We run a fleet of small drilling, milling and dispensing machines at our customers' sites, and we pay for their repairs. We need one motor-driven CNC linear sliding table, supplied bare, that serves all of them; about 500 a year.

1. Stroke 300 mm. If a limit switch fails, the carriage must not run off its guides.
2. It carries 250 kg, centred, when lying flat. Upright it lifts 100 kg, with the centre of mass up to 100 mm out from the tool face, speeding up at 0.5 m/s².
3. It reaches at least 80 mm/s. The full upright lift may take no more than 1.5 N m at the input shaft.
4. Repeatability 0.03 mm or better, backlash 0.1 mm at most.
5. It takes either of our motors without an adapter: NEMA 34 (73 mm pilot, holes on 69.6 mm square, shaft 37 mm long) or NEMA 23 (flange up to 57.3 mm square, holes on 47.14 mm square, shaft 21 mm long). Our clamp couplings are 30 mm across and 40 mm long, and must grip 10 mm of each shaft. We fit motor, coupling, driver and switches.
6. Without motor, at most 570 mm long, 185 mm wide, 110 mm high and 12.5 kg.
7. Our tool plates bolt on with M6 screws in two rows 120 mm apart, five to a row at 30 mm pitch.
8. Our machine beds hold it with M6 screws from below, 30 mm apart across the travel. Their places along the travel differ from machine to machine.
9. It works in workshop dust and fine chips, without flood coolant.
10. Wearing parts must be ordinary catalogue items. Greasing must not need the tool removed, and changing a drive part or bearing must not disturb the guides' alignment.
11. A middle-priced product: purchase price matters, but so does the cost of a repair.

## Design

**What the load asks for**

Upright lifting sets the drive. With 100 kg and about 3.4 kg of sliding parts, the thrust is 103.4 × (9.81 + 0.5) = 1,070 N. Lying flat, 250 kg puts about 620 N on each of four guide blocks. Upright, the load's centre lies 135.5 mm from the screw axis, so it tips the carriage with 140 N m. Over blocks 96 mm apart on two rails that is 730 N a block, small for a size 20 profile guide, whose blocks are rated at about 17.7 kN.

**Ball screw, 5 mm lead**

A Tr16 × 4 trapezoidal screw at about 40% efficiency needs 1,070 × 4 / (2π × 0.4) = 1.7 N m before any drag, over the 1.5 N m allowed. A 1605 ball screw at 90% needs 950 N mm. With some 250 N mm for seals, guides and bearings that makes 1.2 N m. A 10 mm lead would double the screw's share and miss the limit.

At 1,200 rpm the 5 mm lead gives 100 mm/s. Even on simple supports 416 mm apart, a 13 mm root doesn't whirl below about 9,000 rpm. A rolled C7 screw with an unpreloaded nut keeps the price in the middle; its backlash has to be measured.

The price of low friction is that the screw can be driven backwards. Upright, the motor needs a brake of about 2.2 N m to hold the load threefold.

**Fitting 300 mm of stroke into 510 mm**

A 175 mm carriage, 300 mm of stroke and 2.5 mm of overrun at each end need 480 mm between end plates. Two 15 mm plates make 510 mm.

The fixed bearing and the coupling also need room. Placed beyond the carriage's travel, they would take 96 mm from the bearing block's back to the motor plate's outer face, and the table would be 480 + 96 + 15 = 591 mm long, over the 570 mm allowed. So the bearing stands in a block on the base, and the carriage drives over it and over the coupling. The carriage's channel is 76 mm wide with its roof 73 mm above the bed; the block is 73 mm wide, with its top at 71 mm.

The nut housing can't pass the block, so it sits 21 mm beyond the carriage's middle. At the motor-end stop 7.5 mm remain between them. A centred housing would overlap the block by 13.5 mm.

**A base that bolts down anywhere**

Bed screws at differing places call for slots along the whole length. A solid aluminium plate of 480 × 150 × 30 mm weighs 5.8 kg and would take the table to about 14 kg. An extruded 6063-T6 profile weighs 2.7 kg, and its slots at 30 mm pitch come from the die. At 500 tables it uses 240 m a year, enough to justify our own section.

Extrusion isn't straight enough for rails. Both rail seats and the bearing block's seat are therefore milled in one plane, 0.5 mm deep. The rail at +x lies against a milled shoulder 3.5 mm high. The other has 0.5 mm of room on each side and is set parallel to it by dial gauge.

**Holding the screw**

Two 7001 angular-contact bearings, set against each other, take thrust both ways. Catalogue parts clamp them: the retainer and two spacers of a BK12 support, and an RN12 locknut. At the far end a 6200 can slide 1 mm outward in its plate as the screw warms.

Two 6 mm dowels carry the thrust from the bearing block into the base. Each end plate is located by one reamed hole and one slot on 3 mm dowels, so it returns to the same line after service.

Heights scatter along the path from rails to nut. The 28 mm nut body therefore has 0.4 mm of play in its housing. It is set to the screw, then held by the friction of six flange screws.

**Two motors on one plate**

A 73.05 mm recess centres the NEMA 34. The NEMA 23's short shaft is the difficulty: mounted on the outer face, its coupling would grip only 8.75 mm of each shaft. Four corner notches let its flange sink 4 mm into the recess, and the grip becomes 10.75 mm. The recess doesn't centre that motor. It is lined up on its coupling, or by a ring in the 50 mm bore.

**When the carriage hits the end**

The carriage's end face meets an end plate before the guide blocks do; their screw heads stay 0.75 mm behind it. At 4.5 N m the screw pushes with 4,500 × 2π × 0.9 / 5 = 5,100 N. The motor plate, weakened by its motor holes, then sees about 93 MPa just above its M8 screws; the far plate sees about 80 MPa. 6061-T6 yields at about 240 MPa. Upright, the weight of the load adds a fifth at the lower plate.

The bearing block is the weaker place. Tipping pulls on its two M6 screws with 5,100 × 22.5 / 11 = 10.4 kN together, held by slot lips 2.5 mm thick. The bearing pair is also near its limit. The host's driver must therefore be limited to 4.5 N m, and the lips have still to be tested at that load. The model still has no buffers at either end, and a strike at full speed adds the energy of load and motor, so the host must seek its switches at no more than 25 mm/s. A switch can also fail at full speed, and the strike could then break the bearing block loose and drop an upright load. Before release both ends must get buffers, within the 60 mm of length still free, and the driver a limit far enough below 4.5 N m for them to stop load and motor from 100 mm/s within what the block and its bearings hold; a full-speed strike must then be tried. How much the buffers have to take depends on the rotor inertia of both motors, which the buyer has still to give.

**Making the pieces**

Five pieces are milled from 6061-T6: carriage, two end plates, bearing block and nut housing. At 500 a year castings would need tooling and still need every seat machined. Bores and locating features that must agree are cut in one set-up, except the motor's seats, which are cut from the motor plate's bore in a second. All six aluminium pieces are anodised.

Everything that wears is bought: HGR20 rails, HGH20CA blocks, screw with nut, bearings and seals.

**Dust, grease and cables**

The blocks have end seals and bottom wipers, the nut has wipers at both ends, and lip seals close the thrust bearings. Plugs close the rail holes. There are no bellows, so chips can lie on the screw.

Five funnel nipples take a pointed nozzle with the tool in place: four from the sides, and the nut's from the far end through the channel. The table has no cables; switches can be clamped in the side slots.

**Assembly and service**

Slot nuts and the end plates' dowels go in first, then the master rail and its blocks, then the second rail. The screw is built up aside with nut, housing, bearing block and all three bearings, and lowered between the rails. Plates follow, then the carriage. Wound against the motor plate, the carriage lets the balls centre the nut, and the flange screws are tightened there through the channel.

For a repair, the carriage comes off by its twenty screws, then the far plate and the bearing block's two screws; with motor and coupling taken off too, the screw lifts out. The rails stay bolted.

**Check against the brief**

1. Stroke: met, 300 mm, with 305 mm between solid stops. Holding a runaway carriage: missed, as a strike at full speed could break the bearing block loose. The buffers and the driver's lower limit have still to be worked out, then tried at full speed.
2. Payload: the guide loads are low at 250 kg flat and 100 kg upright; a proof load is to be tested. Upright use needs a motor brake; the buyer has still to say whether both motors have one.
3. Speed and torque: 100 mm/s at 1,200 rpm and 1.2 N m by calculation; drag to be tested.
4. Accuracy: 0.02 mm repeatability and under 0.08 mm backlash are expected; to be tested.
5. Motors: met, but with the NEMA 23 the grip is only 0.75 mm over the 10 mm asked, so the coupling must be set midway. That motor also has to be lined up by hand or by a ring.
6. Size: met, 510 × 165 × 95 mm. Mass: met on an estimate of 11 kg.
7. Tool plates: met, with M6 threads in two rows 120 mm apart, five to a row at 30 mm pitch. The motor plate stands 7.5 mm above the tool face, so a tool must not overhang the carriage at that end.
8. Bed screws: the lower slots suit them, at 30 mm pitch and along the whole base. They need swing-in M6 slot nuts, as the end plates close the slots' ends; these aren't in the model yet and must be added.
9. Dust: to be tested. The bare screw is the weak spot; if chips get past the nut's wipers, it must get bellows, for which room has still to be found.
10. Repair: met for greasing, with the tool in place, and for the guides, as the rails stay bolted. Wearing parts are catalogue types except the screw, whose ends are machined to order; that stays open until the buyer accepts it or a stock screw is found to fit.
11. Price: not costed; the purchase price and the cost of a repair must both be worked out before release.

design.py (build123d, millimetres) builds the pieces and their assembly, and ends with product, the parts list, where each made piece names the folder of its shop programs. Its other words: bodies: what moves as one, the first standing still; joins: how the copies of a body hold; joints: a tree, each at 0 in the pose drawn; flexible: thin and springy; stops: copies that meet at the end of a range; couples: gears, screws, belts and cables; order: each copy with the way it comes from, and how far; show: about six seconds of the product at work; carries: the load of its use; yearly: how many are made in a year; spec: the ratings, loads, sizes and flows of such a product; aside: pushed off its place meanwhile; tools: tool points with their payload; unit: two parts of one bought reducer or screw. Part 1 of 2:

FILE: design.py
"""CNC linear sliding table, 300 mm stroke: a 1605 ball screw between two size 20 rails on a 30 x 150 T-slot base.

It is sold without motor and coupling. x is across, y runs from the motor end of the base to the far end, z is up.
"""

import math

from build123d import *


# Threads and holes
PITCH = {2.5: 0.45, 3: 0.5, 4: 0.7, 5: 0.8, 6: 1.0, 8: 1.25}
TAP_DRILL = {3: 2.5, 4: 3.3, 5: 4.2, 6: 5.0, 8: 6.8}
CLEARANCE = {3: 3.4, 5: 5.5, 6: 6.6, 8: 9.0}
COUNTERBORE = {3: 6.0, 5: 9.0, 6: 11.0, 8: 14.0}
HEAD = {3: (5.5, 2.5), 5: (8.5, 4), 6: (10, 5), 8: (13, 6)}  # ISO 4762: head diameter, key
DRILL_ANGLE = 140
EDGE = 0.5  # chamfer on outer edges, and lead-in of seats
MOUTH = 0.3  # chamfer on the mouths of holes

# Dowels: ISO 2338 m6, pressed into holes that are reamed under size; the mating holes are reamed to a slip fit
DOWEL_L = {3: 10, 6: 14}
DOWEL_DRILL, DOWEL_REAM, DOWEL_SLIP = {3: 2.8, 6: 5.8}, {3: 2.99, 6: 5.98}, {3: 3.02, 6: 6.03}
DOWEL_IN, REAM_ROOM = 6, 0.5

BASE_W, BASE_H, BASE_L, BASE_R = 150, 30, 480, 2
CELL = 30
SLOT_W, SLOT_LIP, SLOT_DEPTH = 8.2, 3, 9
SLOT_HALF = [(5.1, 0), (5.1, -1), (SLOT_W / 2, -1), (SLOT_W / 2, -SLOT_LIP), (8, -SLOT_LIP), (8, -5.2), (4.2, -SLOT_DEPTH)]
VOID_HALF = [(4, 11.5), (4, 8.5), (7.5, 5), (7.5, -5), (4, -8.5), (4, -11.5)]  # chambers between the cores
MIDDLE_VOID_HALF = VOID_HALF[2:]  # the middle two have a roof 10 thick for the bearing block's dowels
PROFILE_R = 0.4
CORE_Z = BASE_H / 2
END_SCREW_X = (-2 * CELL, 0, 2 * CELL)
END_THREAD = 20  # depth of the M8 threads in the cores
PLATE_DOWEL, DOWEL_X, DOWEL_Z = 3, 71.25, 3.75  # they put the end plates' bores on the screw axis
SEAT_W, SEAT_DEPTH = 21, 0.5  # rail seats, milled in one plane; the second rail can be set 0.5 each way on its seat
SEAT_Z = BASE_H - SEAT_DEPTH
SLOT_NUT_HALF = [(3.9, 1.5), (3.9, 0), (7.6, 0), (7.6, -2), (4.4, -5.2)]  # slot 8 T-nut
SLOT_NUT_L = 16

# Rails: HGR20
RAIL_X = 2 * CELL
RAIL_W, RAIL_H, RAIL_PITCH, RAIL_HOLES = 20, 17.5, 60, 8
RAIL_L = BASE_L - 1  # cut short, so that the end plates seat on the base
RAIL_HALF = [(7.5, RAIL_H), (RAIL_W / 2, 15), (RAIL_W / 2, 12), (8, 10.5), (8, 7), (RAIL_W / 2, 5), (RAIL_W / 2, EDGE), (RAIL_W / 2 - EDGE, 0)]
RAIL_HOLE_D, RAIL_BORE_D, RAIL_BORE_DEPTH = 6, 9.5, 8.5  # under the plugs
RAIL_HOLE_Y = [BASE_L / 2 + (k - (RAIL_HOLES - 1) / 2) * RAIL_PITCH for k in range(RAIL_HOLES)]
PLUG_D, PLUG_H = 9.65, 2.5  # C5 plug

# The master rail, at +x, lies against a datum shoulder of the HG20 height, milled on a raised land of the profile
DATUM_X = RAIL_X - RAIL_W / 2
DATUM_W, DATUM_H, DATUM_STOCK = 12, 3.5, 0.5
SEAT_X = (-RAIL_X, DATUM_X + SEAT_W / 2)

# Guide blocks: HGH20CA; heights are above the rail seat
GUIDE_W, GUIDE_H, GUIDE_L, GUIDE_UNDER = 44, 30, 50.5, 4.6
GUIDE_DATUM_H, GUIDE_RELIEF = 8, 1  # ground strip along each side, and the groove under it
GUIDE_HOLES = (32, 36)
GUIDE_PITCH = 96
GUIDE_THREAD, GUIDE_THROAT = 6, (21, 18.3)
CAP_W, CAP_TOP, CAP_T, END_SEAL_T = 43.4, 29.3, 10, 2
GUIDE_END = GUIDE_L / 2 + CAP_T + END_SEAL_T
PORT_Z, PORT_WINDOW = 24, 9.5
PORT_RELIEF_W, PORT_RELIEF_DEPTH = 10.5, 0.8  # in the seal's face, from the port to its upper edge
SEAL_BEAD_W, SEAL_BEAD_TOP, SEAL_BEAD_R, SEAL_BEAD_T = 27, 18.5, 3, 0.5  # carries the lip round the rail
SIDE_PORT_D, SIDE_PORT_DEPTH = 4.5, 3  # blind grease port in each side of a cap
CAP_GROOVE_W, CAP_GROOVE_DEPTH, CAP_GROOVE_TOP = 2, 0.5, 19  # under each side port
PORT_D, PORT_PITCH, PORT_DEPTH, PORT_SHANK = 6, 0.75, 7, 5  # grease ports
SEAL_SCREW_X, SEAL_SCREW_Z, SEAL_SCREW_D, SEAL_SCREW_L, SEAL_SCREW_HEAD = 19, 13.5, 2.5, 16, 1.5
GUIDE_BALL_D, RACE_R = 3.969, 2.01
CIRCUIT_BALLS = 31
ROW_X, RETURN_X, ROW_Z = 9.8, 15.8, (10.5, 16.5)  # loaded rows and return holes
CIRCUIT_X, TURN_R = (ROW_X + RETURN_X) / 2, (RETURN_X - ROW_X) / 2
WIPER_X, WIPER_Z, WIPER_W, WIPER_T = 10.05, 6, 4, 1.2
KEEPER_X, KEEPER_W, KEEPER_H = 10.1, 1.2, 3.6  # strip that keeps the balls in the block

# Screw axis
AXIS_Z = 52

# End plates
PLATE_T, PLATE_R = 15, 1.5
MOTOR_PLATE_H, FAR_PLATE_H = 95, 84  # above the underside of the base
PLATE_LIFT = 0.5  # the table stands on its base alone
END_SCREW_SINK, MIDDLE_SCREW_SINK = 8.5, 11  # the motor plate's middle head lies under the motor's pilot
PLATE_DOWEL_DEPTH, DOWEL_SLOT_L = 5, 4  # a reamed hole locates each plate, and a slot of the same width clocks it
MOTOR_BORE = 50  # H7; a NEMA 23 is lined up on its coupling or by a ring 50 x 38.1 in it, a NEMA 24 by a collared ring
RECESS_D, RECESS_DEPTH = 73.05, 4  # NEMA 34 pilot
NEMA34_HOLES = 69.6  # NEMA 34, M6; an 80 mm servo needs an adapter, as its holes would break into these
NEMA23_HOLES = 47.14  # NEMA 23 and 24, M4
NEMA23_ROOM, NEMA23_ROOM_R = 57.5, 2.5  # four notches clear the corners of a NEMA 23 flange, 56.4 to 57.3 square
FAR_BEARING = (10, 30, 9)  # 6200: bore, outside, width
SHIELD_SINK, SHIELD_RIM, SHIELD_CREASE_R = 0.3, 1.2, 0.4  # a bearing's shield, creased inside its rolled rim
FAR_SEAT_DEPTH, FAR_WINDOW = 10, 25  # the outer ring is free to slide as the screw warms

# Carriage
CARRIAGE_W, CARRIAGE_L, CARRIAGE_T = 165, 175, 28
CARRIAGE_Y = 253
CARRIAGE_Z = SEAT_Z + GUIDE_H
CARRIAGE_R = 1
CHANNEL_W, CHANNEL_DEPTH = 76, 13.5
CARRIAGE_SINK = 8
TOOL_HOLES, TOOL_PITCH = 5, 30  # M6, in two rows over the rails
TOOL_THREAD = 14
HOUSING_OFFSET, HOUSING_HOLES = 21, (40, 24)
POCKET_W, POCKET_L, POCKET_DEPTH, POCKET_R = 62, 40.1, 1.5, 3.5  # keys the nut housing against thrust

# Nut housing
HOUSING_W, HOUSING_L, HOUSING_BELOW, HOUSING_BEVEL = 52, 40, 20, 10
HOUSING_ABOVE = CARRIAGE_Z + CHANNEL_DEPTH + POCKET_DEPTH - AXIS_Z
HOUSING_THREAD = 13
NUT_FLOAT = 0.4  # play round the nut's body, in which it is set to the height of the screw
NUT_Y = CARRIAGE_Y + HOUSING_OFFSET + HOUSING_L / 2  # the face on which the nut's flange seats

# Ball nut: SFU1605-3, DIN 69051 form B
NUT_D, NUT_PLAY = 28, 0.02  # its body is ground to g6
NUT_L, NUT_BORE = 42, 17
FLANGE_D, FLANGE_T, FLANGE_FLATS, FLANGE_PCD = 48, 10, 40, 38
FLANGE_ANGLES = (-45, 0, 45, 135, 180, 225)
NUT_PORT_ANGLE, NUT_PORT_R = 157.5, 23.4
NUT_WIPER_D, NUT_WIPER_T, WIPER_SCREW_D, WIPER_SCREW_L, WIPER_DIMPLE = 22, 4, 2.5, 3, 0.8
NUT_WIPER_Z = (FLANGE_T - NUT_L, FLANGE_T - NUT_WIPER_T)
NUT_BALL_D, NUT_BALLS, NUT_BALL_STEP = 3.175, 13, 22  # loaded balls of one circuit, degrees apart
NUT_CIRCUITS, CIRCUIT_START, CIRCUIT_STEP = 3, -20, 480  # degrees along the groove from one to the next
DEFLECTOR_D = 9

# Bearing block and its pair of 7001 bearings
BLOCK_W, BLOCK_TOP, BLOCK_T, BLOCK_Y = 73, 71, 22, 70
BLOCK_FRONT = BLOCK_Y - BLOCK_T / 2
BLOCK_SINK, BLOCK_R = 9, 1
BLOCK_SEAT_ROOM, BLOCK_SEAT_R = 1.5, 2.5  # its seat is milled level with the rail seats
BLOCK_DOWEL, BLOCK_DOWEL_X, BLOCK_DOWEL_DEPTH = 6, CELL / 2, 11  # they key the thrust into the base
THRUST_BEARING = (12, 28, 8)  # 7001: bore, outside, width
THRUST_SEAT_DEPTH = 17.5
THRUST_Y = BLOCK_FRONT + THRUST_SEAT_DEPTH - 2 * THRUST_BEARING[2]
LIP_SEAL = (16, 24, 3)  # shaft, outside, width
LIP_SEAT_DEPTH, LIP_SHOULDER_D = 3.5, 20
RIM_SQUEEZE, LIP_SQUEEZE = 0.15, 0.2  # a side, on 1 mm of rubber
SPACER_L, SPACER_BORE = 6, THRUST_BEARING[0] + 0.02  # slides on the bearings' journal

# Retainer: that of a BK12 support
RETAINER_W, RETAINER_T, RETAINER_R, RETAINER_HOLES = 34, 6, 3, 25
RETAINER_SINK, RETAINER_THREAD = 3.2, 8.5
RETAINER_GAP = 0.4  # the spigot clamps the outer rings even if the pair is 0.24 under its width
SPIGOT_D, SPIGOT_L = 27.95, THRUST_Y - BLOCK_FRONT + RETAINER_GAP
NUT_ROOM_D, NUT_ROOM_DEPTH = 25, 2.5

# Locknut: RN12
LOCKNUT_D, LOCKNUT_FLATS, LOCKNUT_T = 23, 19, 8
LOCKNUT_Y = THRUST_Y - SPACER_L
LOCK_THREAD, LOCK_PITCH = 12, 1  # M12 x 1
SET_SCREW_ANGLE, SET_SCREW_D, SET_SCREW_L = 45, 4, 4
PAD_D, PAD_T = 3, 1.5

# Ball screw: SFU1605, right-handed; the driven end is that of a BK12 support
SCREW_D, LEAD = 16, 5
GROOVE_PATH_R, GROOVE_R = 8.1, 1.62
SHOULDER_Y = THRUST_Y + 2 * THRUST_BEARING[2] + SPACER_L
SCREW_L = BASE_L - SHOULDER_Y
JOURNAL_L, LOCK_THREAD_L = 25, 14
STUB_D, STUB_L = 10, 15  # takes a clamp coupling 30 x 40, which grips 10 or more of the stub and of a NEMA 23's 21 long shaft
FAR_JOURNAL_L, FAR_JOURNAL_PRESS = 12, 0.01  # k5 in the 6200, between shoulder and circlip
CLIP_GROOVE_D, CLIP_GROOVE_W, CLIP_T = 9.6, 1.1, 1  # DIN 471 10 x 1

# The host brakes inside the stroke by its soft limits, and seeks its switches at 25 mm/s, from which it stops in 0.6.
TRAVEL = (CARRIAGE_L / 2 - CARRIAGE_Y, BASE_L - CARRIAGE_L / 2 - CARRIAGE_Y)

SIDES = (-1, 1)
TO_MOTOR, TO_FAR = -1, 1
ON_FLOOR = (Align.CENTER, Align.CENTER, Align.MIN)
HANGING = (Align.CENTER, Align.CENTER, Align.MAX)


def grid(across, along, x=0, y=0):
    """The four corners of a rectangular hole pattern."""
    return [(x + i * across / 2, y + j * along / 2) for i, j in ((-1, -1), (-1, 1), (1, 1), (1, -1))]


def polar(radius, angle):
    return radius * math.cos(math.radians(angle)), radius * math.sin(math.radians(angle))


# Hole patterns, each in its piece's own coordinates
PLATE_SCREWS = [(x, CORE_Z - AXIS_Z) for x in END_SCREW_X]
PLATE_DOWELS = [(side * DOWEL_X, DOWEL_Z - AXIS_Z) for side in SIDES]
MOTOR_PLATE_SINKS = (END_SCREW_SINK, MIDDLE_SCREW_SINK, END_SCREW_SINK)
FAR_PLATE_SINKS = (END_SCREW_SINK,) * 3
BASE_DOWELS = [(side * BLOCK_DOWEL_X, BLOCK_Y) for side in SIDES]
BLOCK_DOWELS = [(side * BLOCK_DOWEL_X, SEAT_Z - AXIS_Z, -BLOCK_T / 2) for side in SIDES]
GUIDES = grid(2 * RAIL_X, GUIDE_PITCH)
GUIDE_SCREWS = [hole for centre in GUIDES for hole in grid(*GUIDE_HOLES, *centre)]
HOUSING_SCREWS = grid(*HOUSING_HOLES, y=HOUSING_OFFSET)
TOOL_SCREWS = [(side * RAIL_X, side * (k - TOOL_HOLES // 2) * TOOL_PITCH) for side in SIDES for k in range(TOOL_HOLES)]
FLANGE_SCREWS = [polar(FLANGE_PCD / 2, angle) for angle in FLANGE_ANGLES]
RETAINER_SCREWS = grid(RETAINER_HOLES, RETAINER_HOLES)
RAIL_SCREWS = [(side * RAIL_X, y) for side in SIDES for y in RAIL_HOLE_Y]


def facing(way, y, x=0, z=AXIS_Z):
    """Lays a piece's z along the table, toward the motor or the far end, with its y up."""
    return Plane((x, y, z), x_dir=(-way, 0, 0), z_dir=(0, way, 0)).location


def both_halves(half):
    """An outline, anticlockwise, from its right half listed from the top down."""
    return [(-x, y) for x, y in half] + half[::-1]


def point_length(d):
    return d / 2 / math.tan(math.radians(DRILL_ANGLE / 2))


def drilled_depth(size, thread):
    """A blind hole is drilled three pitches deeper than its thread."""
    return thread + 3 * PITCH[size]


def turned(*points):
    """A solid of revolution about z from its (radius, z) outline."""
    with BuildPart() as solid:
        with BuildSketch(Plane.XZ):
            Polygon(*points, align=None)
        revolve(axis=Axis.Z)
    return solid.part


def blind_hole(d, depth, drill, drill_depth):
    """The room of a tapped or reamed hole under z = 0, with its chamfer and the drill's point."""
    return turned((0, 0), (d / 2 + MOUTH, 0), (d / 2, -MOUTH), (d / 2, -depth), (drill / 2, -depth),
                  (drill / 2, -drill_depth), (0, -drill_depth - point_length(drill)))


def tapped_hole(size, thread):
    return blind_hole(size, thread, TAP_DRILL[size], drilled_depth(size, thread))


def dowel_hole(size, fit=DOWEL_REAM, depth=DOWEL_IN):
    return blind_hole(fit[size], depth, DOWEL_DRILL[size], depth + REAM_ROOM)


def screw_hole(size, sink, through):
    """The room of a counterbored hole for a socket screw, under z = 0."""
    bore, hole = COUNTERBORE[size] / 2, CLEARANCE[size] / 2
    return turned((0, 0), (bore + MOUTH, 0), (bore, -MOUTH), (bore, -sink), (hole, -sink), (hole, -through), (0, -through))


def end_rims(part, axis=Axis.Z):
    """All edges in the two end faces along an axis."""
    levels = part.edges().group_by(axis)
    return levels[0] + levels[-1]


# ---------------------------------------------------------------- made pieces

def base_section():
    """The extruded profile: five slots above, five below, one in each side, five cores, four chambers and the datum's land."""
    with BuildSketch() as section:
        with Locations((0, CORE_Z)):
            RectangleRounded(BASE_W, BASE_H, BASE_R)
        with Locations((DATUM_X - DATUM_W, SEAT_Z)):
            Rectangle(DATUM_W + DATUM_STOCK, DATUM_H, align=Align.MIN)
        mouths = [Location((k * CELL, z), turn) for k in range(-2, 3) for z, turn in ((BASE_H, 0), (0, 180))]
        mouths += [Location((side * BASE_W / 2, CORE_Z), -90 * side) for side in SIDES]
        with Locations(*mouths):
            Polygon(*both_halves(SLOT_HALF), align=None, mode=Mode.SUBTRACT)
        fillet(section.vertices().filter_by(lambda v: abs(v.X) < DOWEL_X or abs(v.Y - CORE_Z) < CORE_Z - DOWEL_Z), PROFILE_R)
        for half, apart in ((MIDDLE_VOID_HALF, CELL), (VOID_HALF, 3 * CELL)):
            with BuildSketch(mode=Mode.PRIVATE) as chamber:
                Polygon(*both_halves(half), align=None)
                fillet(chamber.vertices(), BASE_R)
            with Locations((0, CORE_Z)), GridLocations(apart, 0, 2, 1):
                add(chamber.sketch, mode=Mode.SUBTRACT)
        with Locations((0, CORE_Z)), GridLocations(CELL, 0, 5, 1):
            Circle(TAP_DRILL[8] / 2, mode=Mode.SUBTRACT)
    return section.sketch


def block_seat_outline():
    with BuildSketch() as outline, Locations((0, BLOCK_Y)):
        RectangleRounded(BLOCK_W + BLOCK_SEAT_ROOM, BLOCK_T + BLOCK_SEAT_ROOM, BLOCK_SEAT_R)
    return outline.sketch


def make_base():
    with BuildPart() as base:
        extrude(Plane.XZ * base_section(), BASE_L, dir=(0, 1, 0))
        with Locations(*[(x, BASE_L / 2, SEAT_Z) for x in SEAT_X]):
            Box(SEAT_W, BASE_L, DATUM_H, align=ON_FLOOR, mode=Mode.SUBTRACT)
        chamfer(base.edges().filter_by(Axis.Y).group_by(Axis.Z)[-1].sort_by(Axis.X)[-1], EDGE)
        extrude(Pos(0, 0, SEAT_Z) * block_seat_outline(), SEAT_DEPTH, mode=Mode.SUBTRACT)
        with Locations((0, 0, SEAT_Z)), Locations(*BASE_DOWELS):
            CounterSinkHole(DOWEL_SLIP[BLOCK_DOWEL] / 2, DOWEL_SLIP[BLOCK_DOWEL] / 2 + MOUTH, BLOCK_DOWEL_DEPTH, 90)
        for end in (facing(TO_MOTOR, 0, z=0), facing(TO_FAR, BASE_L, z=0)):
            with Locations(*[end * Pos(x, CORE_Z) for x in END_SCREW_X]):
                CounterSinkHole(8 / 2, 8 / 2 + MOUTH, END_THREAD, 90)
            with Locations(*[end * Pos(side * DOWEL_X, DOWEL_Z) for side in SIDES]):
                add(dowel_hole(PLATE_DOWEL), mode=Mode.SUBTRACT)
    return base.part


def plate_outline(height):
    """An end plate seen from outside, about the screw axis."""
    with BuildSketch() as outline:
        with Locations((0, (height + PLATE_LIFT) / 2 - AXIS_Z)):
            RectangleRounded(BASE_W, height - PLATE_LIFT, PLATE_R)
    return outline.sketch


def dowel_slot_outline():
    with BuildSketch() as outline, Locations(PLATE_DOWELS[1]):
        SlotOverall(DOWEL_SLOT_L, DOWEL_SLIP[PLATE_DOWEL])
    return outline.sketch


def end_plate(height):
    """The blank of either end plate: inner face on z = 0, with the hole and the slot for the dowels."""
    with BuildPart() as plate:
        extrude(plate_outline(height), PLATE_T)
        chamfer(end_rims(plate), EDGE)
        extrude(dowel_slot_outline(), PLATE_DOWEL_DEPTH, mode=Mode.SUBTRACT)
        chamfer(plate.faces().sort_by(Axis.Z)[0].inner_wires()[0].edges(), MOUTH)
        with Locations(Pos(*PLATE_DOWELS[0]) * Rot(180, 0, 0)):
            add(dowel_hole(PLATE_DOWEL, DOWEL_SLIP, PLATE_DOWEL_DEPTH), mode=Mode.SUBTRACT)
    return plate.part


def notch_outline():
    with BuildSketch() as outline:
        RectangleRounded(NEMA23_ROOM, NEMA23_ROOM, NEMA23_ROOM_R)
    return outline.sketch


def recess_outline():
    with BuildSketch() as outline:
        Circle(RECESS_D / 2)
        add(notch_outline())
    return outline.sketch


def make_motor_plate():
    floor = PLATE_T - RECESS_DEPTH
    with BuildPart() as plate:
        add(end_plate(MOTOR_PLATE_H))
        extrude(Pos(0, 0, floor) * recess_outline(), RECESS_DEPTH, mode=Mode.SUBTRACT)
        chamfer(plate.faces().sort_by(Axis.Z)[-1].inner_wires()[0].edges(), EDGE)
        Hole(MOTOR_BORE / 2)
        chamfer(plate.edges().filter_by(GeomType.CIRCLE).filter_by(lambda e: math.isclose(e.radius, MOTOR_BORE / 2)), EDGE)
        for size, square, top in ((6, NEMA34_HOLES, PLATE_T), (4, NEMA23_HOLES, floor)):
            with Locations((0, 0, top)), GridLocations(square, square, 2, 2):
                CounterSinkHole(size / 2, size / 2 + MOUTH, counter_sink_angle=90)
        for hole, sink in zip(PLATE_SCREWS, MOTOR_PLATE_SINKS):
            with Locations((*hole, PLATE_T)):
                add(screw_hole(8, sink, PLATE_T), mode=Mode.SUBTRACT)
    return plate.part


def make_far_plate():
    seat, window = FAR_BEARING[1] / 2, FAR_WINDOW / 2
    with BuildPart() as plate:
        add(end_plate(FAR_PLATE_H))
        with Locations(Rot(180, 0, 0)):
            CounterSinkHole(seat, seat + EDGE, FAR_SEAT_DEPTH, 90)  # H7 seat of the 6200
        with Locations((0, 0, PLATE_T)):
            CounterSinkHole(window, window + EDGE, counter_sink_angle=90)
            with Locations(*PLATE_SCREWS):
                add(screw_hole(8, END_SCREW_SINK, PLATE_T), mode=Mode.SUBTRACT)
    return plate.part


def pocket_outline():
    with BuildSketch() as outline, Locations((0, HOUSING_OFFSET)):
        RectangleRounded(POCKET_W, POCKET_L, POCKET_R)
    return outline.sketch


def make_carriage():
    """Origin in the middle of the plane that lies on the guide blocks."""
    with BuildPart() as carriage:
        Box(CARRIAGE_W, CARRIAGE_L, CARRIAGE_T, align=ON_FLOOR)
        fillet(carriage.edges().filter_by(Axis.Z), CARRIAGE_R)
        Box(CHANNEL_W, CARRIAGE_L, CHANNEL_DEPTH, align=ON_FLOOR, mode=Mode.SUBTRACT)
        chamfer(end_rims(carriage), EDGE)
        extrude(Pos(0, 0, CHANNEL_DEPTH) * pocket_outline(), POCKET_DEPTH, mode=Mode.SUBTRACT)
        chamfer(carriage.faces().filter_by(Plane.XY).group_by(Axis.Z)[1][0].inner_wires()[0].edges(), MOUTH)
        with Locations((0, 0, CARRIAGE_T)):
            with Locations(*GUIDE_SCREWS, *HOUSING_SCREWS):
                add(screw_hole(5, CARRIAGE_SINK, CARRIAGE_T), mode=Mode.SUBTRACT)
            with Locations(*TOOL_SCREWS):
                add(tapped_hole(6, TOOL_THREAD), mode=Mode.SUBTRACT)
    return carriage.part


def housing_outline():
    with BuildSketch() as outline:
        with Locations((0, (HOUSING_ABOVE - HOUSING_BELOW) / 2)):
            Rectangle(HOUSING_W, HOUSING_ABOVE + HOUSING_BELOW)
        chamfer(outline.vertices().group_by(Axis.Y)[0], HOUSING_BEVEL)
    return outline.sketch


def make_nut_housing():
    """About the screw axis, the flange's seat on z = 0, +y toward the carriage."""
    with BuildPart() as housing:
        extrude(housing_outline(), -HOUSING_L)
        Hole((NUT_D + NUT_FLOAT) / 2)
        chamfer(end_rims(housing), EDGE)
        with Locations(*FLANGE_SCREWS):
            add(tapped_hole(5, HOUSING_THREAD), mode=Mode.SUBTRACT)
        with Locations(Pos(0, HOUSING_ABOVE, -HOUSING_L / 2) * Rot(-90, 0, 0)), GridLocations(*HOUSING_HOLES, 2, 2):
            add(tapped_hole(5, HOUSING_THREAD), mode=Mode.SUBTRACT)
    return housing.part


def make_bearing_block():
    """About the screw axis, the retainer's face on z = 0, +y up."""
    top, foot = BLOCK_TOP - AXIS_Z, SEAT_Z - AXIS_Z
    seat, seal = THRUST_BEARING[1] / 2, LIP_SEAL[1] / 2
    with BuildPart() as block:
        with Locations((0, (top + foot) / 2)):
            Box(BLOCK_W, top - foot, BLOCK_T, align=HANGING)
        fillet(block.edges().filter_by(Axis.Y), BLOCK_R)
        chamfer(block.edges().group_by(Axis.Y)[-1], EDGE)
        with Locations(*[Pos(*hole) * Rot(90, 0, 0) for hole in BLOCK_DOWELS]):
            add(dowel_hole(BLOCK_DOWEL), mode=Mode.SUBTRACT)
        CounterSinkHole(seat, seat + MOUTH, THRUST_SEAT_DEPTH, 90)  # H7 seat of the 7001 pair
        with Locations((0, 0, -THRUST_SEAT_DEPTH)):
            CounterSinkHole(seal, seal + MOUTH, LIP_SEAT_DEPTH, 90)
        Hole(LIP_SHOULDER_D / 2)
        with Locations(Pos(0, top, -BLOCK_T / 2) * Rot(-90, 0, 0)), GridLocations(2 * CELL, 0, 2, 1):
            add(screw_hole(6, BLOCK_SINK, top - foot), mode=Mode.SUBTRACT)
        with Locations(*RETAINER_SCREWS):
            add(tapped_hole(3, RETAINER_THREAD), mode=Mode.SUBTRACT)
    return block.part


# ---------------------------------------------------------------- bought: guides

def ball_rows(x):
    return [(side * x, z) for side in SIDES for z in ROW_Z]


def rail_section():
    with BuildSketch() as section:
        Polygon(*both_halves(RAIL_HALF), align=None)
        with Locations(*ball_rows(ROW_X)):
            Circle(RACE_R, mode=Mode.SUBTRACT)
    return section.sketch


def make_rail():
    with BuildPart() as rail:
        extrude(Pos(0, (BASE_L - RAIL_L) / 2) * (Plane.XZ * rail_section()), RAIL_L, dir=(0, 1, 0))
        with Locations(*[(0, y, RAIL_H) for y in RAIL_HOLE_Y]):
            CounterBoreHole(RAIL_HOLE_D / 2, RAIL_BORE_D / 2, RAIL_BORE_DEPTH)
    return rail.part


def make_rail_plug():
    with BuildPart() as plug:
        Cylinder(PLUG_D / 2, PLUG_H, align=HANGING)
        chamfer(plug.edges().sort_by(Axis.Z)[0], MOUTH)
    return plug.part


def guide_throat():
    """The room in a block and its caps for the rail, the bottom wipers and the ball retainers."""
    with BuildSketch() as throat:
        Rectangle(*GUIDE_THROAT, align=(Align.CENTER, Align.MIN))
        with Locations((0, WIPER_Z)):
            Rectangle(2 * (WIPER_X + WIPER_W), WIPER_T)
        with Locations((0, sum(ROW_Z) / 2)):
            Rectangle(2 * (KEEPER_X + KEEPER_W), KEEPER_H)
    return throat.sketch


def make_guide_block():
    """The steel body; origin on the rail seat under its middle."""
    edge, flank, step = GUIDE_W / 2, CAP_W / 2, GUIDE_H - GUIDE_DATUM_H
    half = [(10, GUIDE_H - EDGE), (10 + EDGE, GUIDE_H), (edge - EDGE, GUIDE_H), (edge, GUIDE_H - EDGE),
            (edge, step), (edge - GUIDE_RELIEF, step), (flank, step - GUIDE_RELIEF), (flank, GUIDE_UNDER + 1), (flank - 1, GUIDE_UNDER)]
    with BuildPart() as block:
        with BuildSketch(Plane.XZ):
            Polygon(*both_halves(half), align=None)
            add(guide_throat(), mode=Mode.SUBTRACT)
            with Locations(*ball_rows(ROW_X), *ball_rows(RETURN_X)):
                Circle(RACE_R, mode=Mode.SUBTRACT)
        extrude(amount=GUIDE_L / 2, both=True)
        with Locations((0, 0, GUIDE_H)), GridLocations(*GUIDE_HOLES, 2, 2):
            Hole(5 / 2, GUIDE_THREAD)
        with Locations(*[facing(way, way * GUIDE_END, side * SEAL_SCREW_X, SEAL_SCREW_Z) for way in SIDES for side in SIDES]):
            Hole(SEAL_SCREW_D / 2, SEAL_SCREW_L + 1)
    return block.part


def cap_outline():
    with BuildSketch() as outline:
        with Locations((0, (CAP_TOP + GUIDE_UNDER) / 2)):
            Rectangle(CAP_W, CAP_TOP - GUIDE_UNDER)
        chamfer(outline.vertices(), 1)
        with Locations((0, SEAL_SCREW_Z)), GridLocations(2 * SEAL_SCREW_X, 0, 2, 1):
            Circle(SEAL_SCREW_D / 2 + 0.1, mode=Mode.SUBTRACT)
    return outline.sketch


def make_end_cap():
    """Turns the balls from the loaded rows into the return holes."""
    with BuildPart() as cap:
        extrude(cap_outline() - guide_throat(), CAP_T)
        with Locations(*ball_rows(CIRCUIT_X)):
            Torus(TURN_R, RACE_R + 0.1, rotation=(90, 0, 90), mode=Mode.SUBTRACT)
        with Locations((0, PORT_Z, CAP_T)):
            Hole(PORT_D / 2, PORT_DEPTH)
            Hole(1)
        with Locations(*[Pos(side * CAP_W / 2, PORT_Z, CAP_T / 2) * Rot(0, 90 * side, 0) for side in SIDES]):
            Hole(SIDE_PORT_D / 2, SIDE_PORT_DEPTH)
        with Locations((0, CAP_GROOVE_TOP / 2, CAP_T / 2)), GridLocations(CAP_W, 0, 2, 1):
            Box(2 * CAP_GROOVE_DEPTH, CAP_GROOVE_TOP, CAP_GROOVE_W, mode=Mode.SUBTRACT)
        with Locations((0, PORT_Z)):  # grease grooves to the ball turns
            Box(2 * CIRCUIT_X + 1.5, 1.5, 1.5, align=ON_FLOOR, mode=Mode.SUBTRACT)
        with Locations((0, (PORT_Z + ROW_Z[0]) / 2)), GridLocations(2 * CIRCUIT_X, 0, 2, 1):
            Box(1.5, PORT_Z - ROW_Z[0], 1.5, align=ON_FLOOR, mode=Mode.SUBTRACT)
    return cap.part


def make_end_seal():
    with BuildPart() as seal:
        extrude(cap_outline(), END_SEAL_T)
        with BuildSketch(Plane.XY.offset(END_SEAL_T)) as bead:
            with Locations((0, (SEAL_BEAD_TOP + GUIDE_UNDER) / 2)):
                Rectangle(SEAL_BEAD_W, SEAL_BEAD_TOP - GUIDE_UNDER)
            fillet(bead.vertices().group_by(Axis.Y)[-1], SEAL_BEAD_R)
        extrude(amount=SEAL_BEAD_T)
        with BuildSketch(Plane.XY.offset(END_SEAL_T)):
            SlotCenterPoint((0, CAP_TOP), (0, PORT_Z), PORT_RELIEF_W)
        extrude(amount=-PORT_RELIEF_DEPTH, mode=Mode.SUBTRACT)
        with BuildSketch():
            add(offset(rail_section(), 0.05, mode=Mode.PRIVATE))
            with Locations((0, PORT_Z)):
                Circle(PORT_WINDOW / 2)
        extrude(amount=END_SEAL_T + SEAL_BEAD_T, mode=Mode.SUBTRACT)
    return seal.part


def make_guide_balls():
    """One circuit of a block."""
    with BuildSketch() as track:
        SlotCenterToCenter(GUIDE_L, 2 * TURN_R, rotation=90)
    with BuildPart() as balls:
        with Locations(*[track.wire() @ (k / CIRCUIT_BALLS) for k in range(CIRCUIT_BALLS)]):
            Sphere(GUIDE_BALL_D / 2)
    return balls.part


def make_ball_retainer():
    with BuildPart() as keeper:
        with BuildSketch(Plane.XZ):
            with Locations((KEEPER_X + KEEPER_W / 2, sum(ROW_Z) / 2)):
                Rectangle(KEEPER_W, KEEPER_H)
            with Locations(*ball_rows(ROW_X)):
                Circle(RACE_R, mode=Mode.SUBTRACT)
        extrude(amount=GUIDE_L / 2, both=True)
        with Locations((KEEPER_X + KEEPER_W / 2, 0, sum(ROW_Z) / 2)):
            Box(KEEPER_W, GUIDE_L + 2 * CAP_T, KEEPER_H / 2)
    return keeper.part


def make_bottom_wiper():
    with BuildPart() as wiper:
        with Locations((WIPER_X + WIPER_W / 2, 0, WIPER_Z)):
            Box(WIPER_W, GUIDE_L + 2 * CAP_T, WIPER_T)
    return wiper.part


def make_grease_nipple():
    """An M6 elbow whose funnel, toward +x, takes a pointed nozzle: no jaw coupler fits under the carriage."""
    with BuildPart() as nipple:
        Cylinder(PORT_D / 2, PORT_SHANK, align=HANGING)
        with BuildSketch():
            RegularPolygon(4, 6, major_radius=False)
        extrude(amount=10)
        with Locations(Pos(0, 0, 6.5) * Rot(0, 90, 0)):
            add(turned((0, 0), (3, 0), (3, 8), (2.4, 8), (0.75, 6.5), (0, 6.5)))
            Cylinder(0.75, 8, align=ON_FLOOR, mode=Mode.SUBTRACT)
        Hole(1, 7.5)
    return nipple.part


# ---------------------------------------------------------------- bought: ball screw and bearings

def groove_turn():
    """One turn of the ball track, from +x on z = 0."""
    with BuildPart() as turn:
        with BuildLine():
            Helix(LEAD, LEAD, GROOVE_PATH_R)
        with BuildSketch(Plane.XZ), Locations((GROOVE_PATH_R, 0)):
            Circle(GROOVE_R)
        sweep(is_frenet=True)
    return turn.part


def along_groove(angle):
    return Pos(0, 0, LEAD * angle / 360) * Rot(0, 0, angle)


def make_ball_screw():
    """The shoulder at the driven end lies on z = 0."""
    journal, stub, far, groove = THRUST_BEARING[0] / 2, STUB_D / 2, (FAR_BEARING[0] + FAR_JOURNAL_PRESS) / 2, CLIP_GROOVE_D / 2
    neck = -JOURNAL_L - LOCK_THREAD_L
    tip, clip = neck - STUB_L, FAR_BEARING[2]
    with BuildPart() as screw:
        Cylinder(SCREW_D / 2, SCREW_L, rotation=(0, 0, 90), align=ON_FLOOR)
        with Locations(*[(0, 0, k * LEAD) for k in range(-1, math.ceil(SCREW_L / LEAD) + 1)]):
            add(groove_turn(), mode=Mode.SUBTRACT)
        add(turned((0, 0), (journal, 0), (journal, neck + EDGE), (journal - EDGE, neck), (stub, neck),
                   (stub, tip + EDGE), (stub - EDGE, tip), (0, tip)))
        with Locations((0, 0, SCREW_L)):
            add(turned((0, 0), (far, 0), (far, clip), (groove, clip), (groove, clip + CLIP_GROOVE_W), (far, clip + CLIP_GROOVE_W),
                       (far, FAR_JOURNAL_L - EDGE), (far - EDGE, FAR_JOURNAL_L), (0, FAR_JOURNAL_L)))
    return screw.part


def circuit_places():
    """Where each of the nut's circuits begins."""
    return [Pos(0, 0, CIRCUIT_START) * along_groove(k * CIRCUIT_STEP) for k in range(NUT_CIRCUITS)]


def deflector_places():
    """Opposite the middle of each row of loaded balls."""
    return [start * along_groove((NUT_BALLS - 1) * NUT_BALL_STEP / 2) * Rot(0, 0, 180) for start in circuit_places()]


def nut_port():
    return Rot(0, 0, NUT_PORT_ANGLE) * Pos(NUT_PORT_R, 0, FLANGE_T / 2) * Rot(0, 90, 180)


def wiper_screw_seats():
    """Where the set screws bear on the wipers, z pointing outward."""
    return [Pos(0, WIPER_DIMPLE - NUT_WIPER_D / 2, z + NUT_WIPER_T / 2) * Rot(90, 0, 0) for z in NUT_WIPER_Z]


def make_ball_nut():
    """The flange stands on z = 0, the body hangs below it."""
    with BuildPart() as nut:
        with BuildSketch():
            Circle(FLANGE_D / 2)
            Rectangle(FLANGE_D + 1, FLANGE_FLATS, mode=Mode.INTERSECT)
            with Locations(*FLANGE_SCREWS):
                Circle(CLEARANCE[5] / 2, mode=Mode.SUBTRACT)
        extrude(amount=FLANGE_T)
        Cylinder((NUT_D - NUT_PLAY) / 2, NUT_L - FLANGE_T, align=HANGING)
        chamfer(nut.edges().sort_by(Axis.Z)[0], EDGE)
        Cylinder(NUT_BORE / 2, 2 * NUT_L, rotation=(0, 0, 45), mode=Mode.SUBTRACT)
        with Locations(*[(0, 0, z) for z in range(CIRCUIT_START - LEAD, 0, LEAD)]):
            add(groove_turn(), mode=Mode.SUBTRACT)
        with Locations((0, 0, FLANGE_T), (0, 0, FLANGE_T - NUT_L)):
            Hole(NUT_WIPER_D / 2, NUT_WIPER_T)
        with Locations(*wiper_screw_seats()):
            Cylinder(WIPER_SCREW_D / 2, NUT_WIPER_D, mode=Mode.SUBTRACT)
        with Locations(*deflector_places()):
            Cylinder(DEFLECTOR_D / 2, NUT_D / 2 + 1, rotation=(0, 90, 0), align=ON_FLOOR, mode=Mode.SUBTRACT)
        with Locations(nut_port()):
            Hole(PORT_D / 2, PORT_DEPTH)
            Hole(0.75, NUT_PORT_R)  # grease way to the ball track
            Cylinder(PORT_WINDOW / 2, 1, align=ON_FLOOR, mode=Mode.SUBTRACT)
    return nut.part


def make_nut_balls():
    with BuildPart() as balls:
        with Locations(*[along_groove(k * NUT_BALL_STEP) * Pos(GROOVE_PATH_R, 0) for k in range(NUT_BALLS)]):
            Sphere(NUT_BALL_D / 2)
    return balls.part


def make_deflector():
    """Lifts the balls over the crest and back one turn; drawn about the nut's axis."""
    with BuildPart() as deflector:
        Cylinder(NUT_D / 2 - 0.2, 2 * DEFLECTOR_D, rotation=(0, 0, 180))
        Cylinder(NUT_BORE / 2, 2 * DEFLECTOR_D, rotation=(0, 0, 180), mode=Mode.SUBTRACT)
        Cylinder(DEFLECTOR_D / 2, NUT_D, rotation=(0, 90, 0), align=ON_FLOOR, mode=Mode.INTERSECT)
        with BuildSketch(Plane.XZ.rotated((-30, 0, 0))), Locations((SCREW_D / 2, 0)):
            SlotCenterToCenter(2 * GROOVE_R, 1.05 * NUT_BALL_D)
        extrude(amount=DEFLECTOR_D, both=True, mode=Mode.SUBTRACT)
    return deflector.part


def ring(bore, outside, width):
    with BuildPart() as part:
        Cylinder(outside / 2, width, align=ON_FLOOR)
        Hole(bore / 2)
    return part.part


def make_nut_wiper():
    """Its set screw sits in a dimple."""
    with BuildPart() as wiper:
        add(ring(SCREW_D + 0.3, NUT_WIPER_D, NUT_WIPER_T))
        with Locations(Pos(0, -NUT_WIPER_D / 2, NUT_WIPER_T / 2) * Rot(90, 0, 0)):
            Hole(WIPER_SCREW_D / 2, WIPER_DIMPLE)
    return wiper.part


def ring_split(bearing):
    """The outer diameter of a bearing's inner ring."""
    return bearing[0] + 0.32 * (bearing[1] - bearing[0])


def make_inner_ring(bearing):
    return ring(bearing[0], ring_split(bearing), bearing[2])


def make_outer_ring(bearing):
    bore, outside, width = bearing
    shield = outside / 2 - 0.12 * (outside - bore)
    with BuildPart() as outer:
        add(ring(ring_split(bearing) + 0.1, outside, width))
        chamfer(outer.edges().filter_by(GeomType.CIRCLE).group_by(SortBy.RADIUS)[-1], MOUTH)
        with Locations((0, 0, 0), (0, 0, width)):
            Hole(shield, SHIELD_SINK)
        with Locations((0, 0, SHIELD_SINK), (0, 0, width - SHIELD_SINK)):
            Torus(shield - SHIELD_RIM, SHIELD_CREASE_R, mode=Mode.SUBTRACT)
    return outer.part


def make_lip_seal():
    """At its free size; its back lies on z = 0."""
    shaft, outside, width = LIP_SEAL[0] / 2 - LIP_SQUEEZE, LIP_SEAL[1] / 2 + RIM_SQUEEZE, LIP_SEAL[2]
    return turned((shaft + 1, 0), (outside - MOUTH, 0), (outside, MOUTH), (outside, width), (outside - 1, width),
                  (outside - 1, 1), (shaft + 1.6, 1), (shaft + 0.7, width - 0.3), (shaft, width - 0.6), (shaft, width - 1))


def make_retainer():
    """The flange stands on z = 0, the spigot hangs below it."""
    with BuildPart() as retainer:
        with BuildSketch():
            RectangleRounded(RETAINER_W, RETAINER_W, RETAINER_R)
        extrude(amount=RETAINER_T)
        Cylinder(SPIGOT_D / 2, SPIGOT_L, align=HANGING)
        with Locations((0, 0, -SPIGOT_L)):
            Hole(LIP_SEAL[1] / 2, LIP_SEAT_DEPTH)
        with Locations((0, 0, RETAINER_T)):
            Hole(NUT_ROOM_D / 2, NUT_ROOM_DEPTH)
        chamfer(end_rims(retainer), MOUTH)
        Hole(LIP_SHOULDER_D / 2)
        with Locations((0, 0, RETAINER_T)), Locations(*RETAINER_SCREWS):
            add(screw_hole(3, RETAINER_SINK, RETAINER_T), mode=Mode.SUBTRACT)
    return retainer.part


def make_spacer():
    with BuildPart() as spacer:
        Cylinder(LIP_SEAL[0] / 2, SPACER_L, align=ON_FLOOR)
        Hole(SPACER_BORE / 2)
        chamfer(end_rims(spacer), MOUTH)
    return spacer.part


def set_screw_way(radius):
    """A place on the locknut's radial hole, z pointing outward."""
    return Rot(0, 0, SET_SCREW_ANGLE) * Pos(radius, 0, LOCKNUT_T / 2) * Rot(0, 90, 0)


def make_locknut():
    """A square nut with turned corners; the face on z = 0 bears on the spacer."""
    with BuildPart() as nut:
        Cylinder(LOCKNUT_D / 2, LOCKNUT_T, align=ON_FLOOR)
        Hole(LOCK_THREAD / 2)
        chamfer(end_rims(nut), MOUTH)
        Box(LOCKNUT_FLATS, LOCKNUT_FLATS, LOCKNUT_T, align=ON_FLOOR, mode=Mode.INTERSECT)
        with Locations(set_screw_way(0)):
            Cylinder(SET_SCREW_D / 2, LOCKNUT_D, align=ON_FLOOR, mode=Mode.SUBTRACT)
    return nut.part


def make_lock_pad():
    with BuildPart() as pad:
        Cylinder(PAD_D / 2, PAD_T, align=ON_FLOOR)
    return pad.part


def make_circlip():
    with BuildPart() as clip:
        with BuildSketch():
            with Locations((0, -0.35)):
                Circle(CLIP_GROOVE_D / 2 + 1.45)
            with Locations((0, 6.2)), GridLocations(4.2, 0, 2, 1):
                Circle(1.6)
                Circle(0.75, mode=Mode.SUBTRACT)
            Circle(CLIP_GROOVE_D / 2, mode=Mode.SUBTRACT)
            Rectangle(1.4, 10, align=(Align.CENTER, Align.MIN), mode=Mode.SUBTRACT)
        extrude(amount=CLIP_T)
    return clip.part


# ---------------------------------------------------------------- bought: fasteners

def headed_screw(d, length, head_d, head_h, key):
    with BuildPart() as screw:
        Cylinder(head_d / 2, head_h, align=ON_FLOOR)
        Cylinder(d / 2, length, align=HANGING)
        chamfer(end_rims(screw), d / 10)
        with BuildSketch(Plane.XY.offset(head_h)):
            RegularPolygon(key / 2, 6, major_radius=False)
        extrude(amount=-0.55 * head_h, mode=Mode.SUBTRACT)
    return screw.part


def make_socket_screw(size, length):
    return headed_screw(size, length, HEAD[size][0], size, HEAD[size][1])


def make_seal_screw():
    return headed_screw(SEAL_SCREW_D, SEAL_SCREW_L, 4.5, SEAL_SCREW_HEAD, 1.5)


def make_port_plug():
    return headed_screw(PORT_D, PORT_SHANK, 9, 3.2, 3)


def make_set_screw(size, length):
    with BuildPart() as screw:
        Cylinder(size / 2, length, align=HANGING)
        chamfer(screw.edges().sort_by(Axis.Z)[0], size / 8)
        with BuildSketch():
            RegularPolygon(size / 4, 6, major_radius=False)
        extrude(amount=-0.4 * length, mode=Mode.SUBTRACT)
    return screw.part


def make_slot_nut(size):
    """Its shoulders, which bear under the slot's lips, lie on z = 0."""
    with BuildPart() as nut:
        with BuildSketch(Plane.XZ):
            Polygon(*both_halves(SLOT_NUT_HALF), align=None)
        extrude(amount=SLOT_NUT_L / 2, both=True)
        Hole(size / 2)
    return nut.part


def make_dowel(size):
    with BuildPart() as dowel:
        Cylinder(size / 2, DOWEL_L[size], align=ON_FLOOR)
        chamfer(end_rims(dowel), MOUTH)
    return dowel.part

if __name__ == "__main__":
    rail, rail_plug, spacer, lip_seal = make_rail(), make_rail_plug(), make_spacer(), make_lip_seal()
    plate_dowel, block_dowel = make_dowel(PLATE_DOWEL), make_dowel(BLOCK_DOWEL)
    guide_block, end_cap, end_seal, guide_balls = make_guide_block(), make_end_cap(), make_end_seal(), make_guide_balls()
    ball_retainer, bottom_wiper, seal_screw = make_ball_retainer(), make_bottom_wiper(), make_seal_screw()
    port_plug, grease_nipple = make_port_plug(), make_grease_nipple()
    nut_balls, deflector, nut_wiper = make_nut_balls(), make_deflector(), make_nut_wiper()
    wiper_screw = make_set_screw(WIPER_SCREW_D, WIPER_SCREW_L)
    thrust_inner, thrust_outer = make_inner_ring(THRUST_BEARING), make_outer_ring(THRUST_BEARING)
    rail_nut, block_nut = make_slot_nut(5), make_slot_nut(6)
    m3x10, m6x40, m8x20 = make_socket_screw(3, 10), make_socket_screw(6, 40), make_socket_screw(8, 20)
    m5x16, m5x20, m5x25 = make_socket_screw(5, 16), make_socket_screw(5, 20), make_socket_screw(5, 25)

    at_motor_plate, at_far_plate = facing(TO_MOTOR, 0), facing(TO_FAR, BASE_L)
    at_block, at_retainer = facing(TO_MOTOR, BLOCK_FRONT), facing(TO_MOTOR, BLOCK_FRONT - RETAINER_GAP)
    at_locknut, at_nut = facing(TO_MOTOR, LOCKNUT_Y), facing(TO_FAR, NUT_Y)
    at_screw = facing(TO_FAR, SHOULDER_Y) * Rot(0, 0, -360 * (NUT_Y - SHOULDER_Y) / LEAD)  # its groove lies in line with the nut's
    at_thrust = [facing(TO_FAR, THRUST_Y + k * THRUST_BEARING[2]) for k in range(2)]
    at_plate_screws = [plate * Pos(*hole, PLATE_T - sink)
                       for plate, sinks in ((at_motor_plate, MOTOR_PLATE_SINKS), (at_far_plate, FAR_PLATE_SINKS))
                       for hole, sink in zip(PLATE_SCREWS, sinks)]
    at_guides = [Pos(x, CARRIAGE_Y + y, SEAT_Z) for x, y in GUIDES]
    outward = [TO_FAR if y > 0 else TO_MOTOR for _, y in GUIDES]
    at_outer_caps = [guide * facing(way, way * GUIDE_L / 2, z=0) for guide, way in zip(at_guides, outward)]
    at_inner_caps = [guide * facing(-way, -way * GUIDE_L / 2, z=0) for guide, way in zip(at_guides, outward)]
    at_caps = [cap for pair in zip(at_outer_caps, at_inner_caps) for cap in pair]
    at_heads = Pos(0, CARRIAGE_Y, CARRIAGE_Z + CARRIAGE_T - CARRIAGE_SINK)

    assembly = Compound(children=[
        Location() * make_base(),  # Base-1
        at_motor_plate * make_motor_plate(),  # Motor plate-1
        at_far_plate * make_far_plate(),  # Far plate-1
        *[place * m8x20 for place in at_plate_screws],  # Plate screw
        *[plate * Pos(*hole, -DOWEL_IN) * plate_dowel for plate in (at_motor_plate, at_far_plate) for hole in PLATE_DOWELS],  # Plate dowel
        *[Pos(side * RAIL_X, 0, SEAT_Z) * rail for side in SIDES],  # Rail
        *[Pos(*hole, BASE_H - SLOT_LIP) * rail_nut for hole in RAIL_SCREWS],  # Rail slot nut
        *[Pos(*hole, SEAT_Z + RAIL_H - RAIL_BORE_DEPTH) * m5x16 for hole in RAIL_SCREWS],  # Rail screw
        *[Pos(*hole, SEAT_Z + RAIL_H) * rail_plug for hole in RAIL_SCREWS],  # Rail plug
        at_block * make_bearing_block(),  # Bearing block-1
        *[Pos(*hole, SEAT_Z + DOWEL_IN - DOWEL_L[BLOCK_DOWEL]) * block_dowel for hole in BASE_DOWELS],  # Block dowel
        *[Pos(side * CELL, BLOCK_Y, BASE_H - SLOT_LIP) * block_nut for side in SIDES],  # Block slot nut
        *[Pos(side * CELL, BLOCK_Y, BLOCK_TOP - BLOCK_SINK) * m6x40 for side in SIDES],  # Block screw
        *[place * thrust_outer for place in at_thrust],  # Thrust bearing outer ring
        *[place * thrust_inner for place in at_thrust],  # Thrust bearing inner ring
        at_block * Pos(0, 0, -THRUST_SEAT_DEPTH - LIP_SEAT_DEPTH) * lip_seal,  # Lip seal-1
        at_retainer * Pos(0, 0, LIP_SEAT_DEPTH - SPIGOT_L) * Rot(180, 0, 0) * lip_seal,  # Lip seal-2
        at_retainer * make_retainer(),  # Retainer-1
        *[at_retainer * Pos(*hole, RETAINER_T - RETAINER_SINK) * m3x10 for hole in RETAINER_SCREWS],  # Retainer screw
        at_screw * make_ball_screw(),  # Ball screw-1
        facing(TO_MOTOR, SHOULDER_Y) * spacer,  # Spacer-1
        facing(TO_MOTOR, THRUST_Y) * spacer,  # Spacer-2
        at_locknut * make_locknut(),  # Locknut-1
        at_locknut * set_screw_way(LOCK_THREAD / 2) * make_lock_pad(),  # Lock pad-1
        at_locknut * set_screw_way(LOCK_THREAD / 2 + PAD_T + SET_SCREW_L) * make_set_screw(SET_SCREW_D, SET_SCREW_L),  # Set screw-1
        at_far_plate * make_outer_ring(FAR_BEARING),  # Far bearing outer ring-1
        at_far_plate * make_inner_ring(FAR_BEARING),  # Far bearing inner ring-1
        at_far_plate * Pos(0, 0, FAR_BEARING[2]) * make_circlip(),  # Circlip-1
        *[guide * guide_block for guide in at_guides],  # Guide block
        *[guide * Pos(x, 0, z) * guide_balls for guide in at_guides for x, z in ball_rows(CIRCUIT_X)],  # Guide balls
        *[guide * Rot(0, 0, turn) * ball_retainer for guide in at_guides for turn in (0, 180)],  # Ball retainer
        *[guide * Rot(0, 0, turn) * bottom_wiper for guide in at_guides for turn in (0, 180)],  # Bottom wiper
        *[cap * end_cap for cap in at_caps],  # End cap
        *[cap * Pos(0, 0, CAP_T) * end_seal for cap in at_caps],  # End seal
        *[cap * Pos(side * SEAL_SCREW_X, SEAL_SCREW_Z, CAP_T + END_SEAL_T) * seal_screw for cap in at_caps for side in SIDES],  # Seal screw
        *[cap * Pos(0, PORT_Z, CAP_T) * port_plug for cap in at_outer_caps],  # Port plug
        *[cap * Pos(0, PORT_Z, CAP_T) * Rot(0, 0, 0 if x * y > 0 else 180) * grease_nipple for cap, (x, y) in zip(at_inner_caps, GUIDES)],  # Guide nipple
        at_nut * make_ball_nut(),  # Ball nut-1
        *[at_nut * place * nut_balls for place in circuit_places()],  # Nut balls
        *[at_nut * place * deflector for place in deflector_places()],  # Deflector
        *[at_nut * Pos(0, 0, z) * nut_wiper for z in NUT_WIPER_Z],  # Nut wiper
        *[at_nut * seat * Pos(0, 0, WIPER_SCREW_L) * wiper_screw for seat in wiper_screw_seats()],  # Wiper screw
        at_nut * nut_port() * grease_nipple,  # Nut nipple-1
        at_nut * make_nut_housing(),  # Nut housing-1
        *[at_nut * Pos(*hole, FLANGE_T) * m5x20 for hole in FLANGE_SCREWS],  # Flange screw
        Pos(0, CARRIAGE_Y, CARRIAGE_Z) * make_carriage(),  # Carriage-1
        *[at_heads * Pos(*hole) * m5x25 for hole in GUIDE_SCREWS],  # Carriage screw
        *[at_heads * Pos(*hole) * m5x16 for hole in HOUSING_SCREWS],  # Housing screw
    ])


def copies(name, count, first=1):
    return [f"{name}-{k}" for k in range(first, first + count)]


def guide_unit(k):
    """The copies that come as the k-th bought guide block, from 0."""
    parts = {"Guide block": 1, "Guide balls": 4, "Ball retainer": 2, "Bottom wiper": 2, "End cap": 2, "End seal": 2, "Seal screw": 4, "Port plug": 1}
    return [copy for name, count in parts.items() for copy in copies(name, count, k * count + 1)]


def thread(d, pitch, start, end, male=False):
    return {"male": male, "d": d, "pitch": pitch, "from": list(start), "to": list(end)}


def put(what, way, travel):
    return {"put": what if isinstance(what, list) else [what], "from": way, "travel": travel}


def slide_on(k):
    """The steps that give the k-th guide block its nipple and run it onto its rail."""
    return [{"group": f"guide {k + 1}", "steps": [{"put": guide_unit(k)}, put(f"Guide nipple-{k + 1}", MOTOR_END if GUIDES[k][1] > 0 else FAR_END, 15)]},
            put(f"@guide {k + 1}", FAR_END, 330)]


def black_screw(size):
    return {"bought": f"ISO4762 {size}", "finish": "blackened steel"}


GUIDE_UNIT = "HGH20CA linear guide block"
SCREW_UNIT = "SFU1605-3 ball screw with nut, C7, ends machined to order"
THRUST_UNIT = "7001 AC angular contact ball bearing 12x28x8, of a matched DF pair"
LOCKNUT_UNIT = "RN12 ball screw locknut M12x1, 19 across flats, with brass pad"
NUT_PARTS = ["Ball nut-1", *copies("Nut balls", 3), *copies("Deflector", 3), *copies("Nut wiper", 2), *copies("Wiper screw", 2)]
SLIDING = ["Carriage-1", *[copy for k in range(4) for copy in guide_unit(k)], *NUT_PARTS, "Nut housing-1", *copies("Guide nipple", 4),
           "Nut nipple-1", *copies("Flange screw", 6), *copies("Carriage screw", 16), *copies("Housing screw", 4)]
COVERED_PLUGS = [plug for plug, (_, y) in zip(copies("Rail plug", 16), RAIL_SCREWS) if abs(y - CARRIAGE_Y) < (CARRIAGE_L + PLUG_D) / 2]
ABOVE, BELOW, MOTOR_END, FAR_END = [0, 0, 1], [0, 0, -1], [0, -1, 0], [0, 1, 0]
SET_SCREW_FROM = [polar(1, SET_SCREW_ANGLE)[0], 0, polar(1, SET_SCREW_ANGLE)[1]]
TURN_PER_MM = -360 / LEAD
STROKE = 300
THRUST = 1070  # 100 kg and the carriage, upright, speeding up at 0.5 m/s2
INPUT_TORQUE = 1200  # N mm at the stub for that thrust: 950 for the nut at 90%, the rest for seals, guides and bearings
STALL_THRUST = 5100  # against a stop at 4.5 N m: the most that the fixed bearing takes, and the limit for the host's driver
TO_MIDDLE = BASE_L / 2 - CARRIAGE_Y

product = {
    "name": "CNC linear sliding table, 300 mm stroke",
    "yearly": 500,
    "pieces": {
        "Base": {"folder": "base", "material": "aluminium 6063-T6", "finish": "anodised aluminium"},
        "Motor plate": {"folder": "motor_plate", "material": "aluminium 6061-T6", "finish": "anodised aluminium"},
        "Far plate": {"folder": "far_plate", "material": "aluminium 6061-T6", "finish": "anodised aluminium"},
        "Carriage": {"folder": "carriage", "material": "aluminium 6061-T6", "finish": "anodised aluminium"},
        "Bearing block": {"folder": "bearing_block", "material": "aluminium 6061-T6", "finish": "anodised aluminium"},
        "Nut housing": {"folder": "nut_housing", "material": "aluminium 6061-T6", "finish": "anodised aluminium"},
        "Retainer": {"bought": "holding lid of a BK12 screw support, 34 square", "material": "steel C45", "finish": "blackened steel", "grams": 34},
        "Spacer": {"bought": "collar of a BK12 screw support, 12x16x6, hardened and ground", "material": "steel C45", "finish": "blackened steel", "grams": 4},
        "Locknut": {"bought": LOCKNUT_UNIT, "material": "steel C45", "finish": "blackened steel", "grams": 14,
                    "threads": [thread(LOCK_THREAD, LOCK_PITCH, (0, 0, 0), (0, 0, LOCKNUT_T)),
                                thread(SET_SCREW_D, PITCH[SET_SCREW_D], set_screw_way(LOCKNUT_D / 2).position, set_screw_way(LOCK_THREAD / 2).position)]},
        "Lock pad": {"bought": LOCKNUT_UNIT, "material": "brass C360", "finish": "brass", "grams": 0.1},
        "Rail": {"bought": f"HGR20 profile guide rail, {RAIL_L} long, hardened and ground", "material": "steel", "finish": "steel", "grams": 1060},
        "Rail plug": {"bought": "C5 rail hole plug", "material": "PA6", "finish": "#2fa372 plastic", "grams": 0.2},
        "Guide block": {"bought": GUIDE_UNIT, "material": "steel", "finish": "#45484e paint", "grams": 255,
                        "threads": [thread(5, PITCH[5], (*hole, GUIDE_H), (*hole, GUIDE_H - GUIDE_THREAD)) for hole in grid(*GUIDE_HOLES)]
                        + [thread(SEAL_SCREW_D, PITCH[SEAL_SCREW_D], (*mouth, SEAL_SCREW_Z), (*floor, SEAL_SCREW_Z))
                           for mouth, floor in zip(grid(2 * SEAL_SCREW_X, GUIDE_L), grid(2 * SEAL_SCREW_X, 2 * (GUIDE_END - SEAL_SCREW_L - 1)))]},
        "Guide balls": {"bought": GUIDE_UNIT, "material": "bearing steel 100Cr6", "finish": "steel", "grams": 8},
        "Ball retainer": {"bought": GUIDE_UNIT, "material": "acetal (POM)", "finish": "black plastic", "grams": 0.3},
        "Bottom wiper": {"bought": GUIDE_UNIT, "material": "acetal (POM)", "finish": "black plastic", "grams": 0.8},
        "End cap": {"bought": GUIDE_UNIT, "material": "acetal (POM)", "finish": "#2f7d56 plastic", "grams": 9,
                    "threads": [thread(PORT_D, PORT_PITCH, (0, PORT_Z, CAP_T), (0, PORT_Z, CAP_T - PORT_DEPTH))]},
        "End seal": {"bought": GUIDE_UNIT, "material": "rubber NBR", "finish": "#a52222 plastic", "grams": 3},  # red nitrile on a steel plate, its lip on the rail
        "Seal screw": {"bought": GUIDE_UNIT, "material": "steel", "finish": "blackened steel", "grams": 0.7,
                       "threads": [thread(SEAL_SCREW_D, PITCH[SEAL_SCREW_D], (0, 0, 0), (0, 0, -SEAL_SCREW_L), male=True)]},
        "Port plug": {"bought": GUIDE_UNIT, "material": "steel", "finish": "blackened steel", "grams": 2.5,
                      "threads": [thread(PORT_D, PORT_PITCH, (0, 0, 0), (0, 0, -PORT_SHANK), male=True)]},
        "Guide nipple": {"bought": "funnel-type grease nipple M6x0.75, 90 degree elbow", "material": "brass", "finish": "brass", "grams": 6,
                         "threads": [thread(PORT_D, PORT_PITCH, (0, 0, 0), (0, 0, -PORT_SHANK), male=True)]},
        "Nut nipple": {"bought": "funnel-type grease nipple M6x1, 90 degree elbow", "material": "brass", "finish": "brass", "grams": 6,
                       "threads": [thread(PORT_D, PITCH[PORT_D], (0, 0, 0), (0, 0, -PORT_SHANK), male=True)]},
        "Ball screw": {"bought": SCREW_UNIT, "material": "hardened shaft steel", "finish": "steel", "grams": 570,
                       "threads": [thread(LOCK_THREAD, LOCK_PITCH, (0, 0, -JOURNAL_L), (0, 0, -JOURNAL_L - LOCK_THREAD_L), male=True)]},
